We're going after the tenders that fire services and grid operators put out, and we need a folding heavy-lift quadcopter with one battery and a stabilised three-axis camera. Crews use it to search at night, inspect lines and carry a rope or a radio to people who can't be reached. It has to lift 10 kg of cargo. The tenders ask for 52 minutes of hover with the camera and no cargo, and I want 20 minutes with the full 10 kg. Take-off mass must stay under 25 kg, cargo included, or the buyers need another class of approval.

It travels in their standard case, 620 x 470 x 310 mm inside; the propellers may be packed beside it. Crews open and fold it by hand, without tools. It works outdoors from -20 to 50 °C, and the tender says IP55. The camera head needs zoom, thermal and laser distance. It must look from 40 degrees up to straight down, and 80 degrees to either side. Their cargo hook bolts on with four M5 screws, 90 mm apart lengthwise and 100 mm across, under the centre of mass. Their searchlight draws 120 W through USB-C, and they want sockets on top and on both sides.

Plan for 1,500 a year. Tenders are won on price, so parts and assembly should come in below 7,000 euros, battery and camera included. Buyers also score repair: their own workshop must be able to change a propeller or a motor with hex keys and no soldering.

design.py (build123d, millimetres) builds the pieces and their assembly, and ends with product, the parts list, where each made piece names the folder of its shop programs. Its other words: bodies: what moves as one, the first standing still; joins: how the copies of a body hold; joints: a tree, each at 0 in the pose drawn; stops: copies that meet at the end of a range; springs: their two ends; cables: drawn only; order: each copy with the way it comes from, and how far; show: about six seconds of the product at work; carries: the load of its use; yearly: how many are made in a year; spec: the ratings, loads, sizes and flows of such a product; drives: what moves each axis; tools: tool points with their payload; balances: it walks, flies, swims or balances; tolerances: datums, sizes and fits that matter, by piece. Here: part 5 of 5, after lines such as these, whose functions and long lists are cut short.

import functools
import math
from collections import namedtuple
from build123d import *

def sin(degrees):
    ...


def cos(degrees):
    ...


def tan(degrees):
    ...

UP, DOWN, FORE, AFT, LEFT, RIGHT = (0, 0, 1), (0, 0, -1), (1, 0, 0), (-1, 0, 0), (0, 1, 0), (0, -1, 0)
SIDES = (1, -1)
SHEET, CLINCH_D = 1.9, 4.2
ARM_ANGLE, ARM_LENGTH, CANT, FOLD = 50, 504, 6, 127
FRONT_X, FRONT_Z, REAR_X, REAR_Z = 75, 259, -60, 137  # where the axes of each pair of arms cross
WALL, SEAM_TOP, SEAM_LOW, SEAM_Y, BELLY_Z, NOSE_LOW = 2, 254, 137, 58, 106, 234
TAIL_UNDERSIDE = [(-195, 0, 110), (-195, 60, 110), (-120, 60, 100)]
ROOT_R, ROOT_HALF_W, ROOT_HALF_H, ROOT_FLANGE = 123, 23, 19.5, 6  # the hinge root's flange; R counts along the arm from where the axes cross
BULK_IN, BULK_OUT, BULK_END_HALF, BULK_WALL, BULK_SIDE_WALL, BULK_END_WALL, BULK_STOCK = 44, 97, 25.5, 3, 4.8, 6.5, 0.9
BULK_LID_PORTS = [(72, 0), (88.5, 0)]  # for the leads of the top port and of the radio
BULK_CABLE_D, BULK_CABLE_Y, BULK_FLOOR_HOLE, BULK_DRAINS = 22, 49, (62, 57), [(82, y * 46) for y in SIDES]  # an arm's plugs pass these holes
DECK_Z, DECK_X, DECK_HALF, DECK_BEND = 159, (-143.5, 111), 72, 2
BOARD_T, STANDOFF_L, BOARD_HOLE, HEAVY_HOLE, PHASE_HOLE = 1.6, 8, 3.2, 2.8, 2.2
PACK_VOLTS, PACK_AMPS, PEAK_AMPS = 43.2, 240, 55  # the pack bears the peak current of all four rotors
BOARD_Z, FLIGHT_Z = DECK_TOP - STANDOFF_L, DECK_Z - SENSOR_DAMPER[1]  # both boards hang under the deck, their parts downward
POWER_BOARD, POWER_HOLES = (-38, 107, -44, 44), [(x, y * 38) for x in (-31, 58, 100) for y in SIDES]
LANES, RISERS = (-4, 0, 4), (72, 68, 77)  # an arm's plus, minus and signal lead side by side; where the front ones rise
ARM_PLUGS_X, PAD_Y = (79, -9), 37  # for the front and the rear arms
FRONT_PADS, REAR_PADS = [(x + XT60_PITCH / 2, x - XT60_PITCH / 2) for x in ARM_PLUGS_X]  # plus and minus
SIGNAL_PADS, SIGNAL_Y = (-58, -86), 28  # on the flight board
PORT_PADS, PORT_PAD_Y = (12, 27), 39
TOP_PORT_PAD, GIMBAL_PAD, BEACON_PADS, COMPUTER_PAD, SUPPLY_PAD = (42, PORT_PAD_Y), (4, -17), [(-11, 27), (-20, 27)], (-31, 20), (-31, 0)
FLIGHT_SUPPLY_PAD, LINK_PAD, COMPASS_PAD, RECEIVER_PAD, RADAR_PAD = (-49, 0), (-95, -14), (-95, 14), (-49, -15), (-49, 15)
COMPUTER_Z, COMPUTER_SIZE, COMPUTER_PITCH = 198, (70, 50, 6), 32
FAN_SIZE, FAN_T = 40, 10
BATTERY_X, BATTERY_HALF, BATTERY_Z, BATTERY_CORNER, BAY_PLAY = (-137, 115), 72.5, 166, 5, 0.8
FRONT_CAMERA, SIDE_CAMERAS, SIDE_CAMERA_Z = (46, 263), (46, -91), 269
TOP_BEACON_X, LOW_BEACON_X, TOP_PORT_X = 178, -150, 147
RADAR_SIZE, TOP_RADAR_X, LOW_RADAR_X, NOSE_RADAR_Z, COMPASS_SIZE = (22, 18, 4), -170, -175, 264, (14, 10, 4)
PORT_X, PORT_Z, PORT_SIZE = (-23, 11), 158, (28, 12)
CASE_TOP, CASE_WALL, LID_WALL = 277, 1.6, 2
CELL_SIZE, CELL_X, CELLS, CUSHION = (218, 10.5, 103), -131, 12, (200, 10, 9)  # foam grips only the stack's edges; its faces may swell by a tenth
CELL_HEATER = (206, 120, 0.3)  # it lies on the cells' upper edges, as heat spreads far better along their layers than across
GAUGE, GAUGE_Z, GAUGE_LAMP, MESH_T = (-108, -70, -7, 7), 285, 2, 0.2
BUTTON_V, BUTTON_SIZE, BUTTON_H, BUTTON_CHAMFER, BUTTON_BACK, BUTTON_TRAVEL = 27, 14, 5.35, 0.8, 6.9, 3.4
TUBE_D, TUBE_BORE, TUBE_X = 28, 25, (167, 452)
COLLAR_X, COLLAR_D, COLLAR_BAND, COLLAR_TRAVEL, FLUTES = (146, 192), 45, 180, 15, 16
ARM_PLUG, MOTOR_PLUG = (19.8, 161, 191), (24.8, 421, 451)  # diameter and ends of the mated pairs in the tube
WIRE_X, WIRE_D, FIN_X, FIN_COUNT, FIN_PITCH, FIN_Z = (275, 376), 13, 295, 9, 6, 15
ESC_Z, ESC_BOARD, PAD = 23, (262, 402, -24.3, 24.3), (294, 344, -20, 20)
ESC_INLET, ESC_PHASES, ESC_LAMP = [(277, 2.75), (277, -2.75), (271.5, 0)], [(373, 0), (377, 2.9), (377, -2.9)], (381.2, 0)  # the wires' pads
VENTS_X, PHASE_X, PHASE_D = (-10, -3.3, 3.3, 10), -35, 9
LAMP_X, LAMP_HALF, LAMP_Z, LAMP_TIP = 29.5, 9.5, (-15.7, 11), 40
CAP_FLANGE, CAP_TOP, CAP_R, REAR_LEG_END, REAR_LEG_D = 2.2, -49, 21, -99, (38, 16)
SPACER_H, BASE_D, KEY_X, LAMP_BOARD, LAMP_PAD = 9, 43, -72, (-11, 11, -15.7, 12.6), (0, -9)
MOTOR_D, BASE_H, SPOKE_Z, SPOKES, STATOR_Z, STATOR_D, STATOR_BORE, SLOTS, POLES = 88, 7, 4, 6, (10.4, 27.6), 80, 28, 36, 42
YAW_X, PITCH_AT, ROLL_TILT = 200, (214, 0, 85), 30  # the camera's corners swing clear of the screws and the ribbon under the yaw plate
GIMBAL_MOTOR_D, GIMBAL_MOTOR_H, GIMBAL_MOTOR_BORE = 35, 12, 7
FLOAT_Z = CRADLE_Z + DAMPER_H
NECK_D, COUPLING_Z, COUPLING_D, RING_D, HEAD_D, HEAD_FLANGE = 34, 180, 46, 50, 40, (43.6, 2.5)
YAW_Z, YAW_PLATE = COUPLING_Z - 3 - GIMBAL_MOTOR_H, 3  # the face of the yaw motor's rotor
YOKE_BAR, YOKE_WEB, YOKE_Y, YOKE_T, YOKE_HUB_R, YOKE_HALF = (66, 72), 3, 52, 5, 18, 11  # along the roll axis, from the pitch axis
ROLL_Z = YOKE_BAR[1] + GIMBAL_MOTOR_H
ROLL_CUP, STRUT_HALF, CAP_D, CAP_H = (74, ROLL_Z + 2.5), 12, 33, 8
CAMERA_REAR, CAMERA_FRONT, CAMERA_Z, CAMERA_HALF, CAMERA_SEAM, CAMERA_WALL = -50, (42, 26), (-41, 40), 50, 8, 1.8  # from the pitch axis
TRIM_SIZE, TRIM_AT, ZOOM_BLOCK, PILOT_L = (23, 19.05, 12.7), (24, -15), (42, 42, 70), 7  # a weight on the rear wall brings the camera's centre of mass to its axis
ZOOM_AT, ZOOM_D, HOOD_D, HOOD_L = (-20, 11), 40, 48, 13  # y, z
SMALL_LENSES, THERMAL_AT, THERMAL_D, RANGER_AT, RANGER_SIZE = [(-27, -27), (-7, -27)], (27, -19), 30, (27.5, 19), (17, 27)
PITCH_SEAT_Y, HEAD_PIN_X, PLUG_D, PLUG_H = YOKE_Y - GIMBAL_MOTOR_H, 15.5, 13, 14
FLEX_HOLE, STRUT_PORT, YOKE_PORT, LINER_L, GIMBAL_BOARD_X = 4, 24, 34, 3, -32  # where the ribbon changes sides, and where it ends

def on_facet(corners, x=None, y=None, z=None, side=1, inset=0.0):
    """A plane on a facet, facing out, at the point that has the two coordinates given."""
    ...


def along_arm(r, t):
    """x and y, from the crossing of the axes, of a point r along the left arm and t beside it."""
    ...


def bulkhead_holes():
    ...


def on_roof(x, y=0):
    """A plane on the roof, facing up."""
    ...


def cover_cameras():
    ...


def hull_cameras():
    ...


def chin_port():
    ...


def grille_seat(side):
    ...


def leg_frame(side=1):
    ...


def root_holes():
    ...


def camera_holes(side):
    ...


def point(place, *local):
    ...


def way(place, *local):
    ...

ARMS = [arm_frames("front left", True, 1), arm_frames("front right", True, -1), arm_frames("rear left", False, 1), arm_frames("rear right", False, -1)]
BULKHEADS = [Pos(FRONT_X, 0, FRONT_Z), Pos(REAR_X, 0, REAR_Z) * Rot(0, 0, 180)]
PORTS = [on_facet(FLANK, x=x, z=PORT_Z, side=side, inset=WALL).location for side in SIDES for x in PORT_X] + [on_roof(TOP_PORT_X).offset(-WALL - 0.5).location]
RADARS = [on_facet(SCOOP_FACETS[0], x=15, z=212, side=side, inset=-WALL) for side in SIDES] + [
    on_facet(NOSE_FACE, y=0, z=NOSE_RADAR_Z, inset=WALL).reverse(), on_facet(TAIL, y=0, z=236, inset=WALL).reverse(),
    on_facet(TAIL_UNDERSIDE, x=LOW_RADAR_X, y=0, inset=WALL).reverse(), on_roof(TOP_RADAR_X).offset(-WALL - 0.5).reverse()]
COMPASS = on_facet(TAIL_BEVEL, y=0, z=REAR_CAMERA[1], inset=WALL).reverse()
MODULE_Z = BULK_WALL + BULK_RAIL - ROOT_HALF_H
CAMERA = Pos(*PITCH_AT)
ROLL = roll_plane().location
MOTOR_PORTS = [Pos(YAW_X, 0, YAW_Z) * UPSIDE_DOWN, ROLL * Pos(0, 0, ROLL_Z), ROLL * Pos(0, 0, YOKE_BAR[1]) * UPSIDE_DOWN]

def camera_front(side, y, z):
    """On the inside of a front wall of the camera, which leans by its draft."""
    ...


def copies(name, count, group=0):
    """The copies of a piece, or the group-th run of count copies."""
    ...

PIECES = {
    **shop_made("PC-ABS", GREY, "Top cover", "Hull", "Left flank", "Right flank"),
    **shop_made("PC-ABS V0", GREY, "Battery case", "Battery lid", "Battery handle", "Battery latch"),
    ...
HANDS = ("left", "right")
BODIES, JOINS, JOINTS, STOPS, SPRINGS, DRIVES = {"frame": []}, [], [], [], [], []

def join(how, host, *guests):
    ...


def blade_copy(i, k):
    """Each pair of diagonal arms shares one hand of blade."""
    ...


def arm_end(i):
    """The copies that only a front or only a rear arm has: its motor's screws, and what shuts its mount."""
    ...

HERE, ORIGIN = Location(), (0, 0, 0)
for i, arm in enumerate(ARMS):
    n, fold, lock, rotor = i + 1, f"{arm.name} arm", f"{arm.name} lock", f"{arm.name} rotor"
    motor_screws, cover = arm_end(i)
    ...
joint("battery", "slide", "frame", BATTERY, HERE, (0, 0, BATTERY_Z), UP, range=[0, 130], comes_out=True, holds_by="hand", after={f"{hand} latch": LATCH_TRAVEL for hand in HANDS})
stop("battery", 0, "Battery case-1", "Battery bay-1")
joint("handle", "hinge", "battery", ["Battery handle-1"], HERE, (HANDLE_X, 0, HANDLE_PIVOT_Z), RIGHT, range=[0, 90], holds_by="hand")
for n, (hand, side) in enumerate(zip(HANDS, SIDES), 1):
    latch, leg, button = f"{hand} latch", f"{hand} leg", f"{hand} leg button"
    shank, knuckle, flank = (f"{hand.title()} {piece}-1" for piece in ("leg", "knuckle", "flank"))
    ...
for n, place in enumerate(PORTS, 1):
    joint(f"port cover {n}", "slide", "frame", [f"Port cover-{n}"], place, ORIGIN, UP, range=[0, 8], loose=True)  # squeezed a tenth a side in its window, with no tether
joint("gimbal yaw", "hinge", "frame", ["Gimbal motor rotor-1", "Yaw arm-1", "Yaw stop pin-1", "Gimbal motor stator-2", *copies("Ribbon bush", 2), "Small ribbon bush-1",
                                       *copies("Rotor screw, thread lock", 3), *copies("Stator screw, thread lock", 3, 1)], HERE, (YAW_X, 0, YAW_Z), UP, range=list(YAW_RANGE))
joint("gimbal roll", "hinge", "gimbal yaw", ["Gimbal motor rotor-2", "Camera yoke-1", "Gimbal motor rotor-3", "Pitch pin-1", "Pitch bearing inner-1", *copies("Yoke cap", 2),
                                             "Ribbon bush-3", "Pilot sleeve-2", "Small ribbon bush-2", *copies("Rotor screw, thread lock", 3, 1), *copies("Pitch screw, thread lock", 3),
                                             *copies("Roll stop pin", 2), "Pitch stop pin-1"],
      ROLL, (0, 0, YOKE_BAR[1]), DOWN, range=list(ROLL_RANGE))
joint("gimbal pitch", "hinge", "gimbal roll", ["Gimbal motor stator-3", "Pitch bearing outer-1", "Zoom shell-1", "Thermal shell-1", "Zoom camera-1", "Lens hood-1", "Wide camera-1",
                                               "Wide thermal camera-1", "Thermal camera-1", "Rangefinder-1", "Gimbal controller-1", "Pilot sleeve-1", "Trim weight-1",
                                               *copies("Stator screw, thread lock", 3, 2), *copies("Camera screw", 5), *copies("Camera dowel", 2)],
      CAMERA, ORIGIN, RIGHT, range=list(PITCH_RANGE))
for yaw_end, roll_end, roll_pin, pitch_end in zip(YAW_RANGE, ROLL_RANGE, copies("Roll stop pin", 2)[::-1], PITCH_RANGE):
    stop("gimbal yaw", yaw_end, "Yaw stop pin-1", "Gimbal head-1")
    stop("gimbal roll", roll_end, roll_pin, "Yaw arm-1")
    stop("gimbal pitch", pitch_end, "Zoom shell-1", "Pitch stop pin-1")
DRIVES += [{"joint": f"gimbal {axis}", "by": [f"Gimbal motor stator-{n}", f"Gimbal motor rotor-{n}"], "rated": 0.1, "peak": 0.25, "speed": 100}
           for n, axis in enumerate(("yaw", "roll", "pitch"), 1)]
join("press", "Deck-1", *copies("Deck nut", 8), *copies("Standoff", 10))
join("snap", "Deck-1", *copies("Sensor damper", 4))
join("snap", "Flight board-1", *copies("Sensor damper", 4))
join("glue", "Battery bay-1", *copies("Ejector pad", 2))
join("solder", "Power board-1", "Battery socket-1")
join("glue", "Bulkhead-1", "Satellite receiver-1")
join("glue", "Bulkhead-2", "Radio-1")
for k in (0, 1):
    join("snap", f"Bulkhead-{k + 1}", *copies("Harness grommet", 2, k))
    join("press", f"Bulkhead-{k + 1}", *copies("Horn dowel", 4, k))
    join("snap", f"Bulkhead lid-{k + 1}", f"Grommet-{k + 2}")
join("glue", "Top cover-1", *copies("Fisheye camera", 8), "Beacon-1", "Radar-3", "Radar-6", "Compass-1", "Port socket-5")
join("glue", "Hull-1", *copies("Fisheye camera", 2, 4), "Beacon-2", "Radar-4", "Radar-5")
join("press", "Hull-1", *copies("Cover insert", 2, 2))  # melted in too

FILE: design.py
join("glue", "Battery case-1", "Battery manager-1", *copies("Cell", CELLS), *copies("Cell cushion", 4))
join("glue", "Cell-1", "Cell heater-1")
join("weld", "Battery case-1", "Battery lid-1")
join("glue", "Battery lid-1", "Battery gauge-1", *copies("Vent mesh", 2))
for mesh, grille in zip(copies("Vent mesh", 2), copies("Battery grille", 2)):
    join("glue", mesh, grille)
join("press", "Battery lid-1", *copies("Lid pin", 6))
join("snap", "Damper cradle-1", *copies("Damper", 4))
join("snap", "Damper plate-1", *copies("Damper", 4))
for pin, retainer in zip(copies("Safety pin", 4), copies("Safety ring", 4)):
    join("press", pin, retainer)
join("press", "Gimbal head-1", "Head pin-1")
join("glue", "Gimbal head-1", "Gimbal plug-1")
join("glue", "Gimbal neck-1", "Gimbal socket-1")
join("glue", "Yaw arm-1", *copies("Ribbon bush", 2), "Small ribbon bush-1")
join("snap", "Hull-1", "Grommet-1")
join("glue", "Camera yoke-1", *copies("Yoke cap", 2), "Ribbon bush-3", "Small ribbon bush-2")
join("press", "Camera yoke-1", "Pilot sleeve-2")
join("press", "Thermal shell-1", "Pilot sleeve-1")
join("press", "Yaw arm-1", "Yaw stop pin-1")
join("press", "Camera yoke-1", "Pitch pin-1", "Pitch stop pin-1", *copies("Roll stop pin", 2))
join("glue", "Pitch pin-1", "Pitch bearing inner-1")  # a slip fit with anaerobic retaining compound
join("press", "Zoom shell-1", "Pitch bearing outer-1", *copies("Camera dowel", 2))
join("glue", "Zoom shell-1", "Thermal shell-1", "Zoom camera-1")  # silicone sealant on the seam and round the lens; the ribbon is potted in its sleeve
join("glue", "Zoom shell-1", "Wide camera-1", "Wide thermal camera-1", "Gimbal controller-1")
join("glue", "Thermal shell-1", "Thermal camera-1", "Rangefinder-1", "Trim weight-1")


# ---------------------------------------------------------------- order of assembly
def put(what, direction=None, travel=30, place=HERE, **more):
    step = {"put": [what] if isinstance(what, str) else what, **more}
    return step | ({"from": way(place, *direction), "travel": travel} if direction else {})


def group(name, direction, travel, place, *steps, **more):
    """Built aside, then put in as one."""
    return [{"group": name, "steps": list(steps)}, put("@" + name, direction, travel, place, **more)]


def leg_steps(n, side):
    frame, hand = leg_frame(side), HANDS[n - 1]
    return group(f"{hand} beam", (0, side, 0), 40, HERE,
                 put(f"{hand.title()} knuckle-1"),
                 put(f"Latch spring-{n + 2}", (0, side, 0), 20, frame),
                 put(f"Leg button-{n}", path=[way(frame, 0, -side * BUTTON_TRAVEL, 0), way(frame, 0, 0, -60)]),
                 put(f"Button stem-{n}", (0, side, 0), 20, frame),
                 put(f"Side beam-{n}", (0, -side, 0)),
                 put(copies("Knuckle screw, thread lock", 4, n - 1), (0, -side, 0), 12))


def flank_steps(n, side):
    hand, inward = HANDS[n - 1], (0, -side, 0)
    return [*group(f"{hand} flank", (0, side, 0), 110, HERE,
                   put(f"{hand.title()} flank-1"),
                   put(copies("Flank insert", 4, n - 1), inward, 10),
                   put([f"Cover insert-{n}", f"Cover insert-{n + 2}"], UP, 10),
                   put([f"Radar-{n}", f"Flank mesh-{n}", *copies("Port socket", 2, n - 1)], inward),
                   put(copies("Port cover", 2, n - 1), UP, 10, PORTS[2 * n - 1])),
            put(copies("Flank screw", 4, n - 1), inward, 12)]


def root_steps(i, arm):
    """The frame's harness is threaded through the root and plugged into the lug."""
    n = i + 1
    return [put(f"Hinge root-{n}", FORE, 60, arm.hinge), put(copies("Root screw, thread lock", 4, i), FORE, 50, arm.hinge),
            *group(f"{arm.name} tube", FORE, 60, arm.hinge, put(f"Hinge lug-{n}"), *[put(bush, end, 10, arm.hinge) for bush, end in zip(copies("Hinge bush", 2, i), (DOWN, UP))],
                   put([f"Tube key-{n}", f"Arm connector-{n}"], FORE, 40, arm.hinge), put(f"Arm tube-{n}", FORE, 35, arm.hinge), put(f"Motor connector-{n}", FORE, 35, arm.hinge)),
            put(f"Hinge pin-{n}", UP if arm.front else DOWN, 25),
            *group(f"{arm.name} collar", FORE, TUBE_X[1] - COLLAR_X[0] + 5, arm.hinge, put(f"Lock collar-{n}"), put(f"Collar ring-{n}", FORE, 20, arm.hinge))]


def arm_steps(i, arm):
    n, (motor_screws, cover) = i + 1, arm_end(i)
    bearings = [[f"Motor bearing outer-{k}", f"Motor bearing inner-{k}"] for k in (2 * i + 1, 2 * i + 2)]
    washers = copies("Friction washer", 4, i)
    blades = [step for k in (0, 1) for step in group(blade_copy(i, k).lower(), UP, 15, arm.hub, put(f"Blade bush-{2 * i + k + 1}"), put(blade_copy(i, k), UP, 10, arm.hub))]
    motor = group(f"{arm.name} motor", UP, 20, arm.mount,
                  put(f"Motor base-{n}"), put(bearings[0], DOWN, 12, arm.motor), put(f"Bearing sleeve-{n}", UP, 25, arm.motor), put(bearings[1], UP, 12, arm.motor),
                  put(f"Motor stator-{n}", UP, 25, arm.motor),
                  *group(f"{arm.name} bell", UP, 35, arm.motor, put(f"Motor bell-{n}"), put(f"Motor shaft-{n}", UP, 45, arm.motor), put(f"Motor rotor-{n}", DOWN, 12, arm.motor)),
                  put(f"Shaft washer-{n}", DOWN, 10, arm.motor), put(f"Shaft screw, thread lock-{n}", DOWN, 15, arm.motor))
    return [
        *group(f"{arm.name} controller", UP, 30, arm.box, put(f"Controller housing-{n}"), put(copies("Wire bush", 2, i), UP, 20, arm.box),
               put([f"Thermal pad-{n}", f"Controller gasket-{n}"], UP, 15, arm.box)),
        put([f"Narrow clamp-{n}", f"Wide clamp-{n}"], DOWN, 25, arm.box), put(copies("Clamp screw, thread lock", 10, i), DOWN, 25, arm.box),
        put(f"Controller board-{n}", UP, 15, arm.box),  # the tails of the tube's two connectors are soldered in and potted before the lid goes on
        put(f"Controller lid-{n}", UP, 15, arm.box), put(copies("Sealing washer", 4, i), UP, 10, arm.box), put(copies("Lid screw", 4, i) + copies("Ear screw", 4, i), UP, 20, arm.box),
        *group(f"{arm.name} pod", UP, 25, arm.mount, put(f"Motor mount-{n}"), put(f"Phase grommet-{n}", UP, 8, arm.mount),
               *group(f"{arm.name} lamp", DOWN, 35, arm.mount, put(f"Lamp lens-{n}"), put(f"Lamp board-{n}", AFT, 8, arm.mount)),
               *[put(f"Motor spacer-{n}", UP, 10, arm.mount)] * arm.front, *motor, put(motor_screws, DOWN, 40, arm.mount)),
        put(f"Mount clamp-{n}", DOWN, 25, arm.mount), put(copies("Mount screw, thread lock", 4, i), DOWN, 25, arm.mount),
        *group(f"{arm.name} cover", DOWN, 20, arm.mount, put(cover[0]), put(cover[1], UP, 90, arm.mount), *[put(foot, DOWN, 10, arm.mount) for foot in cover[2:]]),
        put(copies("Cap screw", 4, i), DOWN, 40, arm.mount),
        *group(f"{arm.name} propeller", UP, 15, arm.hub, put(f"Propeller hub-{n}"), put(washers[::2] + copies("Friction ring", 2, i), UP, 15, arm.hub),
               *blades, put(washers[1::2], UP, 15, arm.hub),
               put(f"Hub plate-{n}", UP, 15, arm.hub), put(copies("Blade bolt", 2, i), UP, 25, arm.hub)),
        put(copies("Hub screw, thread lock", 4, i), UP, 30, arm.hub)]


def bulkhead_steps(k, module, grommet_way):
    """The arms' harnesses are laid in the trough before its lid goes on."""
    steps = [put(f"Bulkhead-{k + 1}")]
    for j, side in enumerate(SIDES):
        steps += [put(copies("Horn dowel", 2, 2 * k + j), (0, side, 0), 12, BULKHEADS[k]), put(copies("Root dowel", 2, 2 * k + j), FORE, 12, ARMS[2 * k + j].hinge)]
    return steps + [put(copies("Harness grommet", 2, k), grommet_way, 8), put(module, UP, 40), put(f"Bulkhead lid-{k + 1}", UP, 10),
                    put([f"Grommet-{k + 2}", *copies("Bulkhead screw, thread lock", 8, k)], UP, 12)]


DECK_STEPS = [
    put("Deck-1"), put(copies("Deck nut", 4), RIGHT, 8), put(copies("Deck nut", 4, 1), LEFT, 8), put(copies("Standoff", 6), UP, 12), put(copies("Standoff", 10)[6:], FORE, 12),
    *group("power board", DOWN, 35, HERE, put("Power board-1"), put("Battery socket-1", UP, 10)), put(copies("Board screw", 6), DOWN, 12),
    put(copies("Sensor damper", 4), DOWN, 12), put("Flight board-1", DOWN),
    put("Vision computer-1", AFT), put("Heat sink-1", AFT), put("Fan-1", AFT), put(copies("Fan screw", 4), AFT, 40)]
HULL_STEPS = [
    put("Hull-1"), put(copies("Cover insert", 2, 2), UP, 10), put("Radar-4", UP, 10, RADARS[3].location), put("Radar-5", UP, 10, RADARS[4].location),
    put("Grommet-1", UP, 8, chin_port().location), put([*copies("Fisheye camera", 2, 4), "Beacon-2"], DOWN, 10, hull_cameras()[0].location)]
COVER_STEPS = [
    put("Top cover-1"), *[put(f"Fisheye camera-{n}", DOWN, 6, plane.location) for n, plane in enumerate(cover_cameras(), 1)], put("Beacon-1", DOWN, 8, on_roof(TOP_BEACON_X).location),
    put("Radar-3", UP, 10, RADARS[2].location), put("Compass-1", UP, 6, COMPASS.location), put(["Radar-6", "Port socket-5"], DOWN), put("Port cover-5", UP, 10, PORTS[4])]
CAMERA_STEPS = [
    put("Zoom shell-1"), put(["Pitch bearing outer-1", "Pitch bearing inner-1"], RIGHT, 10), put(["Gimbal controller-1", *copies("Camera dowel", 2)], LEFT, 60),
    put(["Zoom camera-1", "Wide camera-1", "Wide thermal camera-1"], path=[way(camera_front(-1, 0, 0), 0, 0, -11.5), [0, 60, 0]]), put("Lens hood-1", UP, 15, camera_front(-1, 0, 0)),
    *group("thermal half", LEFT, 30, HERE, put("Thermal shell-1"), put("Pilot sleeve-1", LEFT, 15), put(["Gimbal motor stator-3", "Gimbal motor rotor-3"], LEFT, 15),
           put(copies("Stator screw, thread lock", 3, 2), RIGHT, 45), put("Trim weight-1", path=[[2, 0, 0], [0, -45, 0]]),
           put(["Thermal camera-1", "Rangefinder-1"], path=[way(camera_front(1, 0, 0), 0, 0, -2.4), [0, -45, 0]])),
    put(copies("Camera screw", 5), LEFT, 50)]
GIMBAL_STEPS = [
    put("Camera yoke-1"), put(copies("Roll stop pin", 2), UP, 10, ROLL), put("Ribbon bush-3", UP, 6, MOTOR_PORTS[2]), put("Small ribbon bush-2", UP, 6, ROLL),
    put(["Gimbal motor stator-2", "Gimbal motor rotor-2"], UP, 15, ROLL), put(copies("Rotor screw, thread lock", 3, 1), DOWN, 15, ROLL),
    *group("yaw arm", UP, 20, ROLL, put("Yaw arm-1"), *[put(f"Ribbon bush-{n}", UP, 6, MOTOR_PORTS[n - 1]) for n in (1, 2)], put("Small ribbon bush-1", UP, 6, ROLL),
           put("Yaw stop pin-1", UP, 10), put(["Gimbal motor stator-1", "Gimbal motor rotor-1"], UP, 15), put(copies("Rotor screw, thread lock", 3), DOWN, 12),
           *group("gimbal head", UP, 20, HERE, put("Gimbal head-1"), put(["Head pin-1", "Gimbal plug-1"], UP, 10), put("Coupling ring-1", DOWN, 30)),
           put(copies("Stator screw, thread lock", 3), UP, 15)),
    put(copies("Stator screw, thread lock", 3, 1), UP, 12, ROLL),
    *group("camera", DOWN, 70, ROLL, *CAMERA_STEPS), put("Pilot sleeve-2", LEFT, 10), put("Pitch pin-1", RIGHT, 15), put(copies("Pitch screw, thread lock", 3), LEFT, 12),
    put("Pitch stop pin-1", RIGHT, 15), put("Yoke cap-1", LEFT, 10), put("Yoke cap-2", RIGHT, 10)]
BATTERY_STEPS = [
    put("Battery case-1"), put(copies("Cell cushion", 2), RIGHT, 10), put(copies("Cell cushion", 2, 1), LEFT, 10), put("Battery manager-1", UP, 115),
    *[put(cell, UP, 115) for cell in copies("Cell", CELLS)], put("Cell heater-1", UP, 15),
    *group("battery lid", UP, 15, HERE, put("Battery lid-1"), put("Battery gauge-1", DOWN, 20), put("Battery handle-1", UP, 15),
           *[put(f"{name}-{n}", UP, 10, grille_seat(side)) for n, side in enumerate(SIDES, 1) for name in ("Vent mesh", "Battery grille")],
           *[step for n, side in enumerate(SIDES, 1) for step in group(f"latch {n}", UP, 15, HERE, put(f"Battery latch-{n}"), put(f"Latch spring-{n}", (0, -side, 0), 12))],
           put(copies("Lid pin", 6)[::2], LEFT, 25), put(copies("Lid pin", 6)[1::2], RIGHT, 25))]
ORDER = [
    *bulkhead_steps(0, "Satellite receiver-1", DOWN), *leg_steps(1, 1), put(copies("Frame screw, thread lock", 3), LEFT, 12),
    *group("rear bulkhead", RIGHT, 40, HERE, *bulkhead_steps(1, "Radio-1", FORE)), put(copies("Frame screw, thread lock", 3, 3), LEFT, 12),
    *group("deck", UP, 145, HERE, *DECK_STEPS), put(copies("Deck screw", 4), LEFT, 12),
    *leg_steps(2, -1), put(copies("Frame screw, thread lock", 3, 1) + copies("Frame screw, thread lock", 3, 2) + copies("Deck screw", 4, 1), RIGHT, 12),
    *flank_steps(1, 1), *flank_steps(2, -1),
    put("Battery bay-1", UP, 125), put(copies("Bay sleeve", 4) + copies("Ejector pad", 2), UP, 125), put(copies("Payload post", 4), DOWN, 55), put(copies("Post screw", 4), UP, 130),
    *[step for i, arm in enumerate(ARMS) for step in root_steps(i, arm)],
    *group("hull", DOWN, 170, HERE, *HULL_STEPS),  # every lead is plugged into the two boards from below before it closes
    put(copies("Hull sleeve", 4), DOWN, 8), put(copies("Payload screw", 4) + copies("Nose screw", 2), DOWN, 15),
    *[step for n, side in enumerate(SIDES, 1) for step in (put(f"{HANDS[n - 1].title()} leg-1", DOWN, 40, leg_frame(side)), put(f"Leg pin-{n}", (0, side, 0), 28, leg_frame(side)))],
    *[step for i, arm in enumerate(ARMS) for step in arm_steps(i, arm)],
    *group("gimbal mount", DOWN, 40, HERE, put("Damper cradle-1"), put(copies("Damper", 4), UP, 15), put("Damper plate-1", UP, 10), put(copies("Safety pin", 4), UP, 30),
           put(copies("Safety ring", 4), DOWN, 8), put("Gimbal neck-1", DOWN, 50), put("Gimbal socket-1", DOWN, 50), put(copies("Neck screw", 3), UP, 12)),
    put(copies("Cradle screw", 4), DOWN, 15),
    *group("gimbal", DOWN, 30, HERE, *GIMBAL_STEPS),
    *group("battery", UP, 130, HERE, *BATTERY_STEPS),  # in the works the pack goes in after the cover, whose rim pushes its latches in
    *group("top cover", UP, 45, HERE, *COVER_STEPS), put(copies("Cover screw", 8), UP, 45),
]


# ---------------------------------------------------------------- cables
def cable(d, finish, *corners):
    """Straight runs through (body, point) corners, with bends of three and a half diameters."""
    bodies, points = zip(*[(body, Vector(at)) for body, at in corners])
    ways = [(b - a).normalized() for a, b in zip(points, points[1:])]
    through = [(bodies[0], points[0], ways[0])]
    for body, at, before, after in zip(bodies[1:], points[1:], ways, ways[1:]):
        lead = 3.5 * d * tan(before.get_angle(after) / 2)
        through += [(body, at - before * lead, before), (body, at + after * lead, after)] if lead > 0.3 else [(body, at, after)]
    through.append((bodies[-1], points[-1], ways[-1]))
    return {"d": d, "finish": finish, "through": [[body, [round(v, 2) for v in at], [round(v, 3) for v in heading]] for body, at, heading in through]}


def two_cores(d, finish, apart, *corners):
    """A lead and its return, side by side."""
    return [cable(d, finish, *[(body, Vector(at) + Vector(apart) * side * (d / 2 + 0.05)) for body, at in corners]) for side in SIDES]


def run(body, place, *points):
    return [(body, point(place, *at)) for at in points]


def inboard(side, *points):
    """Points in the fuselage, given for its left side."""
    return [("frame", (x, side * y, z)) for x, y, z in points]


def from_pad(x, y, z):
    """Down from a socket of one of the hanging boards."""
    return inboard(1, (x, y, (BOARD_Z if x > POWER_BOARD[0] else FLIGHT_Z) - BOARD_T), (x, y, z))


def behind(plane, depth, lead, x=0, y=0):
    """Out of the back of a module."""
    return run("frame", plane.location, (x, y, depth), (x, y, depth + lead))


RED, DARK, GREY_LEAD = "#b3261e rubber", "black rubber", "grey rubber"
GAP_Y, HARNESS_Y, UNDER_BULKHEAD, COMPUTER_X = 79.5, 76.8, 237.8, DECK_X[0] + SHEET - STANDOFF_L - COMPUTER_SIZE[2] / 2
FLOOR_X, FLOOR_Y = FRONT_X + BULK_FLOOR_HOLE[0], BULK_FLOOR_HOLE[1]
POWER_LOOP, COAX_LOOP = [(68, 25), (91.4, 25), (91.4, 53)], [(68, 25), (68, 56), (80, 56), (80, 29), (92, 29), (92, 55)]


def slack(arm, loop, z):
    """A loop in the bulkhead's trough; folding the arm draws some 55 mm out of its 80."""
    return run("frame", BULKHEADS[not arm.front], *[(x, arm.fold * y, z) for x, y in loop + [along_arm(102, 0)]])

def arm_cables(arm):
    """The frame's harness ends at the connector in the lug, the motor pod's at the one in the tube's end."""
    body, side, pads = f"{arm.name} arm", arm.side, FRONT_PADS if arm.front else REAR_PADS
    starts = [(x, PAD_Y, 121) for x in pads] + [(SIGNAL_PADS[not arm.front], SIGNAL_Y, 128)]
    (_, root_in, root_out), (_, tip_in, tip_out), cables = ARM_PLUG, MOTOR_PLUG, []
    for (x, y, drop), lane, riser, (pad_x, pad_y), d, finish in zip(starts, LANES, RISERS, ESC_INLET, (3.4, 3.4, 2), (RED, DARK, GREY_LEAD)):
        low, lane_z, level = 134 - lane, 2 if pad_y else 6.5, -side * pad_y
        if arm.front:
            way_up = [(riser - 8, y, drop)] * (not pad_y) + [(riser, GAP_Y, low), (riser, GAP_Y, 195 + lane), (123, GAP_Y, 218 + lane), (FLOOR_X - lane, FLOOR_Y, 222 + lane),
                                                            (FLOOR_X - lane, FLOOR_Y, FRONT_Z + level)]
        else:
            way_up = [(REAR_X - BULK_IN + 10, BULK_CABLE_Y, REAR_Z + level)]
        cables.append(cable(d, finish, *from_pad(x, side * y, drop), *inboard(side, *way_up), *slack(arm, [(68, 44 if arm.front else BULK_CABLE_Y), *POWER_LOOP], level),
                            *run("frame", arm.box, (ROOT_R, pad_y, lane_z)), *run(body, arm.box, (root_in, pad_y, lane_z))))
        cables.append(cable(d, finish, *run(body, arm.box, (root_out, pad_y, lane_z), (pad_x, pad_y, lane_z), (pad_x, pad_y, ESC_Z))))
    for k, (x, y) in enumerate(ESC_PHASES):
        across, along, high, lane_z = 1.8 * sin(120 * k), PHASE_X + 1.8 * cos(120 * k), -1.8 * cos(120 * k), 1 if y else -2
        cables.append(cable(2.6, DARK, *run(body, arm.box, (x, y, ESC_Z), (x, y, lane_z), (tip_in, y, lane_z))))
        cables.append(cable(2.6, DARK, *run(body, arm.mount, (tip_out - ARM_LENGTH, across, high), (along, across, high)), *run(body, arm.motor, (along, across, STATOR_Z[0] - 2))))
    cables.append(cable(1.4, GREY_LEAD, *run(body, arm.box, (*ESC_LAMP, ESC_Z), (WIRE_X[1] + 4, 0, 17), (WIRE_X[1] + 4, 0, 6), (tip_in, 0, 6))))
    cables.append(cable(1.4, GREY_LEAD, *run(body, arm.mount, (tip_out - ARM_LENGTH, 6, -2), (10, *LAMP_PAD), (LAMP_X - 4.6 - BOARD_T, *LAMP_PAD))))
    antenna = CAP_TOP + 27.8 if arm.front else REAR_LEG_END + 62.64
    coax = [slack(arm, COAX_LOOP, -12) + run("frame", arm.box, (ROOT_R - BULK_END_WALL, 0, -6)) + run(body, arm.box, (root_in, 0, -6)),
            run(body, arm.box, (root_out, 0, -6), (tip_in, 0, -6)), run(body, arm.mount, (tip_out - ARM_LENGTH, 0, -7), (0, 0, -7), (0, 0, antenna))]
    return cables + [cable(1.6, DARK, *corners) for corners in coax]


def to_computer(side, x, z, socket_z):
    """Back between the battery bay and the side beam, to the computer's edge."""
    return inboard(side, (x, HARNESS_Y, z), (-120, HARNESS_Y, socket_z), (COMPUTER_X, HARNESS_Y, socket_z), (COMPUTER_X, COMPUTER_SIZE[0] / 2, socket_z))


def from_above(y, z):
    return inboard(1, (COMPUTER_X, y, z), (COMPUTER_X, y, COMPUTER_Z + COMPUTER_SIZE[1] / 2))


def from_below(y, z):
    return inboard(1, (COMPUTER_X, y, z), (COMPUTER_X, y, COMPUTER_Z - COMPUTER_SIZE[1] / 2))


def down_the_side(side, x, z, pad):
    """From the bay's front corner back, down past the deck, and to a pad."""
    return inboard(side, (122, HARNESS_Y, z), (x, HARNESS_Y, z), (x, HARNESS_Y, 138), (x - 20, 55, 124)) + from_pad(*pad, 124)[::-1]


def from_the_nose(side, y, z):
    """Under the front bulkhead, to the bay's corner."""
    return inboard(side, (190, y, UNDER_BULKHEAD + 3), (178, y, UNDER_BULKHEAD), (130, y, UNDER_BULKHEAD), (122, HARNESS_Y, z))


def sensor_cables():
    eyes, back, thin = cover_cameras(), -WALL - 8, []
    for n, side in enumerate(SIDES):
        thin += [behind(eyes[n], back, -8) + from_the_nose(side, FRONT_CAMERA[0], 232) + to_computer(side, 60, 232, 212),
                 behind(eyes[n + 2], back, -9) + to_computer(side, 0, 255, 216), behind(eyes[n + 4], back, -9) + to_computer(side, -105, 245, 220),
                 behind(eyes[n + 6], back, -15) + from_above(side * 30, 255),
                 behind(hull_cameras()[n], back, -42) + from_below(side * 30, 163),
                 behind(RADARS[n], 4, 11.3, 7, 6 * side) + to_computer(side, -40, 210, 204)]
    thin += [behind(RADARS[2], 4, 8) + from_the_nose(-1, 8, 224) + to_computer(-1, 60, 200, 200), behind(RADARS[3], 4, 12) + from_above(0, 238),
             behind(RADARS[4], 4, 6) + inboard(1, (-160, 8, 114.5), (-90, 8, 114.5)) + from_pad(*RADAR_PAD, 124)[::-1], behind(RADARS[5], 4, 15) + from_above(10, 250),
             behind(COMPASS, COMPASS_SIZE[2], 12) + inboard(1, (COMPUTER_X, HARNESS_Y, 240), (-120, HARNESS_Y, 228), (-26, HARNESS_Y, 228), (-26, HARNESS_Y, 143), (-26, 34, 143))
             + from_pad(*COMPASS_PAD, 138)[::-1],
             behind(on_roof(TOP_BEACON_X), -WALL - 4.1, -8) + inboard(1, (TOP_BEACON_X, 0, UNDER_BULKHEAD), (122, 0, UNDER_BULKHEAD)) + down_the_side(1, 100, 228, BEACON_PADS[0]),
             behind(on_facet(TAIL_UNDERSIDE, x=LOW_BEACON_X, y=0), -WALL - 4.1, -5) + inboard(1, (-90, 0, 114)) + from_pad(*BEACON_PADS[1], 120)[::-1],
             inboard(1, (-173, FAN_SIZE / 2, 192), (-173, 48, 192), (COMPUTER_X, 48, 192), (COMPUTER_X, COMPUTER_SIZE[0] / 2, 192)),
             run("frame", BULKHEADS[1], (75, 0, MODULE_Z + 10), (75, 0, 5), (*BULK_LID_PORTS[1], 5), (*BULK_LID_PORTS[1], 26)) + from_below(0, 168)]
    return [cable(1.2, DARK, *corners) for corners in thin]


def supply_cables():
    """Each port has a fused supply from the power board, and a USB lead to the computer."""
    def from_top_port(y):
        return run("frame", PORTS[4], (y, 0, -7), (y, 0, -18)) + inboard(1, (146, 48 + y, 268), (FLOOR_X + y, FLOOR_Y + 5.5, 268), (FLOOR_X + y, FLOOR_Y + 5.5, 230))

    routes = [from_pad(*SUPPLY_PAD, 136) + from_pad(*FLIGHT_SUPPLY_PAD, 136)[::-1],
              from_pad(*COMPUTER_PAD, 132) + inboard(1, (-34, 46, 140), (-34, HARNESS_Y, 140)) + to_computer(1, -34, 180, 180),
              from_pad(*LINK_PAD, 138) + inboard(-1, (-34, 38, 140), (-34, HARNESS_Y, 140)) + to_computer(-1, -34, 180, 180)]
    feeds = [from_top_port(-1) + down_the_side(1, 95, 230, TOP_PORT_PAD)]
    data = [from_top_port(1) + inboard(1, (122, HARNESS_Y, 226)) + to_computer(1, 60, 200, 200)]
    for k, place in enumerate(PORTS[:4]):
        side, x, z = SIDES[k // 2], PORT_X[k % 2], 184 + 4 * (k % 2)
        feeds.append(run("frame", place, (0, 0, -7), (0, 0, -16.5)) + inboard(side, (x, 73, 134)) + from_pad(PORT_PADS[k % 2], side * PORT_PAD_Y, 134)[::-1])
        data.append(run("frame", place, (8, 0, -7), (8, 0, -13)) + to_computer(side, x + 8, z, z))
    receiver = inboard(-1, (FLOOR_X - 3, 25, 249), (FLOOR_X - 3, FLOOR_Y - 4, 249), (FLOOR_X - 3, FLOOR_Y - 4, 228)) + down_the_side(-1, 100, 228, RECEIVER_PAD)
    leads = [cable(1.8, GREY_LEAD, *corners) for corners in routes] + [cable(2.6, GREY_LEAD, *corners) for corners in feeds]
    return leads + [cable(1.2, DARK, *corners) for corners in data] + two_cores(1, GREY_LEAD, FORE, *receiver)


def gimbal_cables():
    chin, (y0, y1), outside = chin_port().location, (YOKE_Y + YOKE_T, -CAMERA_HALF + CAMERA_WALL + 5.5), ROLL_CUP[1] + 1.2

    def to_the_neck(y):
        return run("frame", chin, (y, 0, -12), (y, 0, 13)) + inboard(1, (146, 24 + y, 205), (148, 14 + y, 229), (175, y, 231.3), (YAW_X, y, 233), (YAW_X, y, FLOAT_Z - 4))

    supply_lead = cable(2.2, DARK, *from_pad(*GIMBAL_PAD, 124), *inboard(1, (88, 20, 130)), *to_the_neck(-1.2))
    video_lead = cable(2, DARK, *to_computer(1, 104, 176, 176)[::-1], *inboard(1, (104, HARNESS_Y, 143)), *to_the_neck(1.2))
    bore, middle = GIMBAL_MOTOR_BORE / 2, 3  # the ribbon is plugged in at each motor's encoder, this far from its mounting face
    yaw, roll, pitch = COUPLING_Z - 3 - middle, ROLL_Z - middle, PITCH_SEAT_Y + middle
    ribbon = [inboard(1, (YAW_X, 0, COUPLING_Z), (YAW_X, 0, yaw + 2.5), (YAW_X + bore, 0, yaw)),
              inboard(1, (YAW_X - bore, 0, yaw), (YAW_X, 0, yaw - 2.5)) + run("gimbal yaw", HERE, (YAW_X, 0, YAW_Z - 6), (YAW_X - 24, 0, YAW_Z - 6))
              + run("gimbal yaw", ROLL, (STRUT_PORT, 0, ROLL_Z - 3), (STRUT_PORT, 0, outside), (0, 0, outside), (0, 0, roll + 2), (bore, 0, roll)),
              run("gimbal yaw", ROLL, (-bore, 0, roll), (0, 0, roll - 2.5))
              + run("gimbal roll", ROLL, (0, 0, 67), (0, YOKE_PORT, 67), (0, YOKE_PORT, 73.2), (0, 44.8, 73.2), (0, y0 + 0.8, 59.8), (0, y0 + 0.8, 0))
              + run("gimbal pitch", CAMERA, (0, pitch + 2.5, 0), (bore, pitch, 0)),
              run("gimbal pitch", CAMERA, (-bore, pitch, 0), (0, pitch - 2.5, 0), (0, 30, 0), (GIMBAL_BOARD_X - 4, 20, 0), (GIMBAL_BOARD_X - 4, y1, 0))]
    modules = [(camera_front(-1, *ZOOM_AT), ZOOM_BLOCK[2], ZOOM_AT[0], 11), (camera_front(-1, *SMALL_LENSES[0]), 14, SMALL_LENSES[0][0], -14),
               (camera_front(-1, *SMALL_LENSES[1]), 14, SMALL_LENSES[1][0], -11), (camera_front(1, *THERMAL_AT), 30, THERMAL_AT[0], -7),
               (camera_front(1, *RANGER_AT), 22, RANGER_AT[0], 6)]
    leads = []
    for k, (place, depth, y, z) in enumerate(modules):
        start = point(place, 0, 0, -depth)
        x = GIMBAL_BOARD_X - 3 + 0.7 * k
        level = [(x, y, start[2] - PITCH_AT[2])] * (abs(start[2] - PITCH_AT[2] - z) > 1)
        leads.append(cable(0.8, DARK, ("gimbal pitch", start), *run("gimbal pitch", CAMERA, *level, (x, y, z), (x, y1, z))))
    across = (LEFT, LEFT, way(ROLL, *FORE), UP)
    return [supply_lead, video_lead, *[core for section, apart in zip(ribbon, across) for core in two_cores(0.8, DARK, apart, *section)], *leads]


def battery_cables():
    """The cells' tabs are linked in series by 25 mm2 of copper. Both ends, a balance lead from each link, the thermistor, the heater and the gauge go to the manager."""
    x, tabs = CELL_X + CELL_SIZE[0] + 4, [(k - (CELLS - 1) / 2) * CELL_SIZE[1] for k in range(CELLS)]
    low, high, top, cell_top = (BATTERY_Z + CASE_WALL + z for z in (34, 74, 90, CELL_SIZE[2]))
    cables = [cable(7.5, finish, *run("battery", HERE, (x + 4, side * tabs[-1], low), (100, side * 45, low))) for side, finish in zip(SIDES, (RED, DARK))]
    for a, b, z in zip(tabs, tabs[1:], (high, low) * CELLS):
        cables.append(cable(5.6, "copper", *run("battery", HERE, (x, a + 0.2, z), (x, b - 0.2, z))))
        cables.append(cable(0.8, GREY_LEAD, *run("battery", HERE, (x + 3, a + 0.2, z + 6), (96, 0.7 * (a + b) / 2, z + 6))))
    heater_lead = cell_top + CELL_HEATER[2] + 1
    cables.append(cable(2, DARK, *run("battery", HERE, (100, -20, top), (100, -20, heater_lead), (78, -20, heater_lead))))
    for y, end in ((0, (GAUGE[1] - 4, 0, GAUGE_Z)), (tabs[CELLS // 2], (84, tabs[CELLS // 2], cell_top))):
        cables.append(cable(1.2, DARK, *run("battery", HERE, (100, y, top), (100, y, CASE_TOP - 5), (end[0], y, CASE_TOP - 5), end)))
    return cables


def dowelled(holes):
    """Dowels' holes are reamed through the hardened bushes of one jig, which holds them this close to their places."""
    middles = [(Vector(hole.at) + Vector(hole.along).normalized() * hole.depth / 2, hole.d) for hole in holes if "ream" in hole.kind]
    return {"features": [{"at": [round(v, 2) for v in at], "d": round(d, 3), "position": 0.05} for at, d in middles]}


FLYING = {f"{arm.name} rotor": 1080 * arm.hand for arm in ARMS}
product = {
    "name": "Folding heavy-lift quadcopter",
    "yearly": 1500,
    "pieces": PIECES,
    "bodies": BODIES,
    "joins": JOINS,
    "joints": JOINTS,
    "stops": STOPS,
    "springs": SPRINGS,
    "drives": DRIVES,
    "tools": [{"on": "Hull-1", "at": [3, 0, BELLY_Z], "payload_kg": 10}],
    "tolerances": {"together": [["Propeller hub", "Hub plate"]],  # the blades' pivots are reamed through each pair
                   "Bulkhead": dowelled(bulkhead_holes()), "Hinge root": dowelled(root_holes()[:-1]),
                   "Zoom shell": dowelled(camera_holes(-1)[:2]), "Thermal shell": dowelled(camera_holes(1)[:2])},
    "carries": [{"on": copies("Payload screw", 4), "newtons": 100}],
    "balances": True,  # in flight; landed, it rests on its four feet, 4 degrees nose up
    # Pack rail: 12 cells, 43.2 V (50.4 V full); 39 A in hover, 84 A with cargo, 200 A at full throttle, 220 A with all four peaks; manager, socket and links bear 240 A.
    #   The manager switches the pack, and reports charge, current, cell voltages and temperature by SMBus, through the socket's data pins and the power board, to the flight board.
    # Rotor motors: one controller board each (three phases, 55 A peak, sensorless), fed by two 12 AWG leads from an XT60 socket; throttle by a twisted pair from the flight board;
    #   three 14 AWG phases and the lamp's fused lead go on to the motor mount. The controllers brake the rotors; the stop command comes from the remote control, or from the flight board once it has landed after a lost link.
    # 5 V, 1 A from a fused converter of its own on the pack, with a second one on the 12 V rail behind a diode: flight board, compass, satellite receiver and the downward radar.
    # 12 V, 5 A: the vision computer (4 A fuse; with its fan, ten fisheye cameras, five radars and the radio it takes 3.5 A) and the beacons (0.5 A fuse).
    # 12 V, 5 A from another converter: the gimbal alone (3 A). A second lead carries its video and its commands, by Ethernet, between its socket and the computer.
    # 28 V, 5 A: the five port modules, each with a 7 A fuse, a 20 AWG pair and a USB lead to the computer, which shares out their 140 W. One coaxial lead runs through each arm to its antenna.
    # Gimbal: from its plug a ribbon runs through the three hollow motors, with their phases and encoders, to the gimbal controller and the five camera modules.
    # A thin lead is a bundle of cores with its own return. The bare boards are varnished. Leads end in sealed keyed plugs, and are tied to the frame; plugs on the boards' sockets, ties and potting are left out
    "cables": [lead for arm in ARMS for lead in arm_cables(arm)] + supply_cables() + sensor_cables() + gimbal_cables() + battery_cables(),
    "order": ORDER,
    "show": [
        {"move": FLYING, "seconds": 1.5, "steady": True},
        {"move": {**{name: 2 * turn for name, turn in FLYING.items()}, "gimbal yaw": 60, "gimbal pitch": -45}, "seconds": 1.5, "steady": True},
        {"move": {**{name: 3 * turn for name, turn in FLYING.items()}, "gimbal yaw": -45, "gimbal roll": 25, "gimbal pitch": -90}, "seconds": 1.5, "steady": True},
        {"move": {**{name: 4 * turn for name, turn in FLYING.items()}, "gimbal yaw": 0, "gimbal roll": 0, "gimbal pitch": 0}, "seconds": 1.5, "steady": True},
    ],
    "spec": {"grams": 15000, "volts": PACK_VOLTS, "watts": 1684, "run_hours": 0.755, "ip": 55, "celsius": [-20, 50], "use": "outdoor", "rpm": 4450},
}
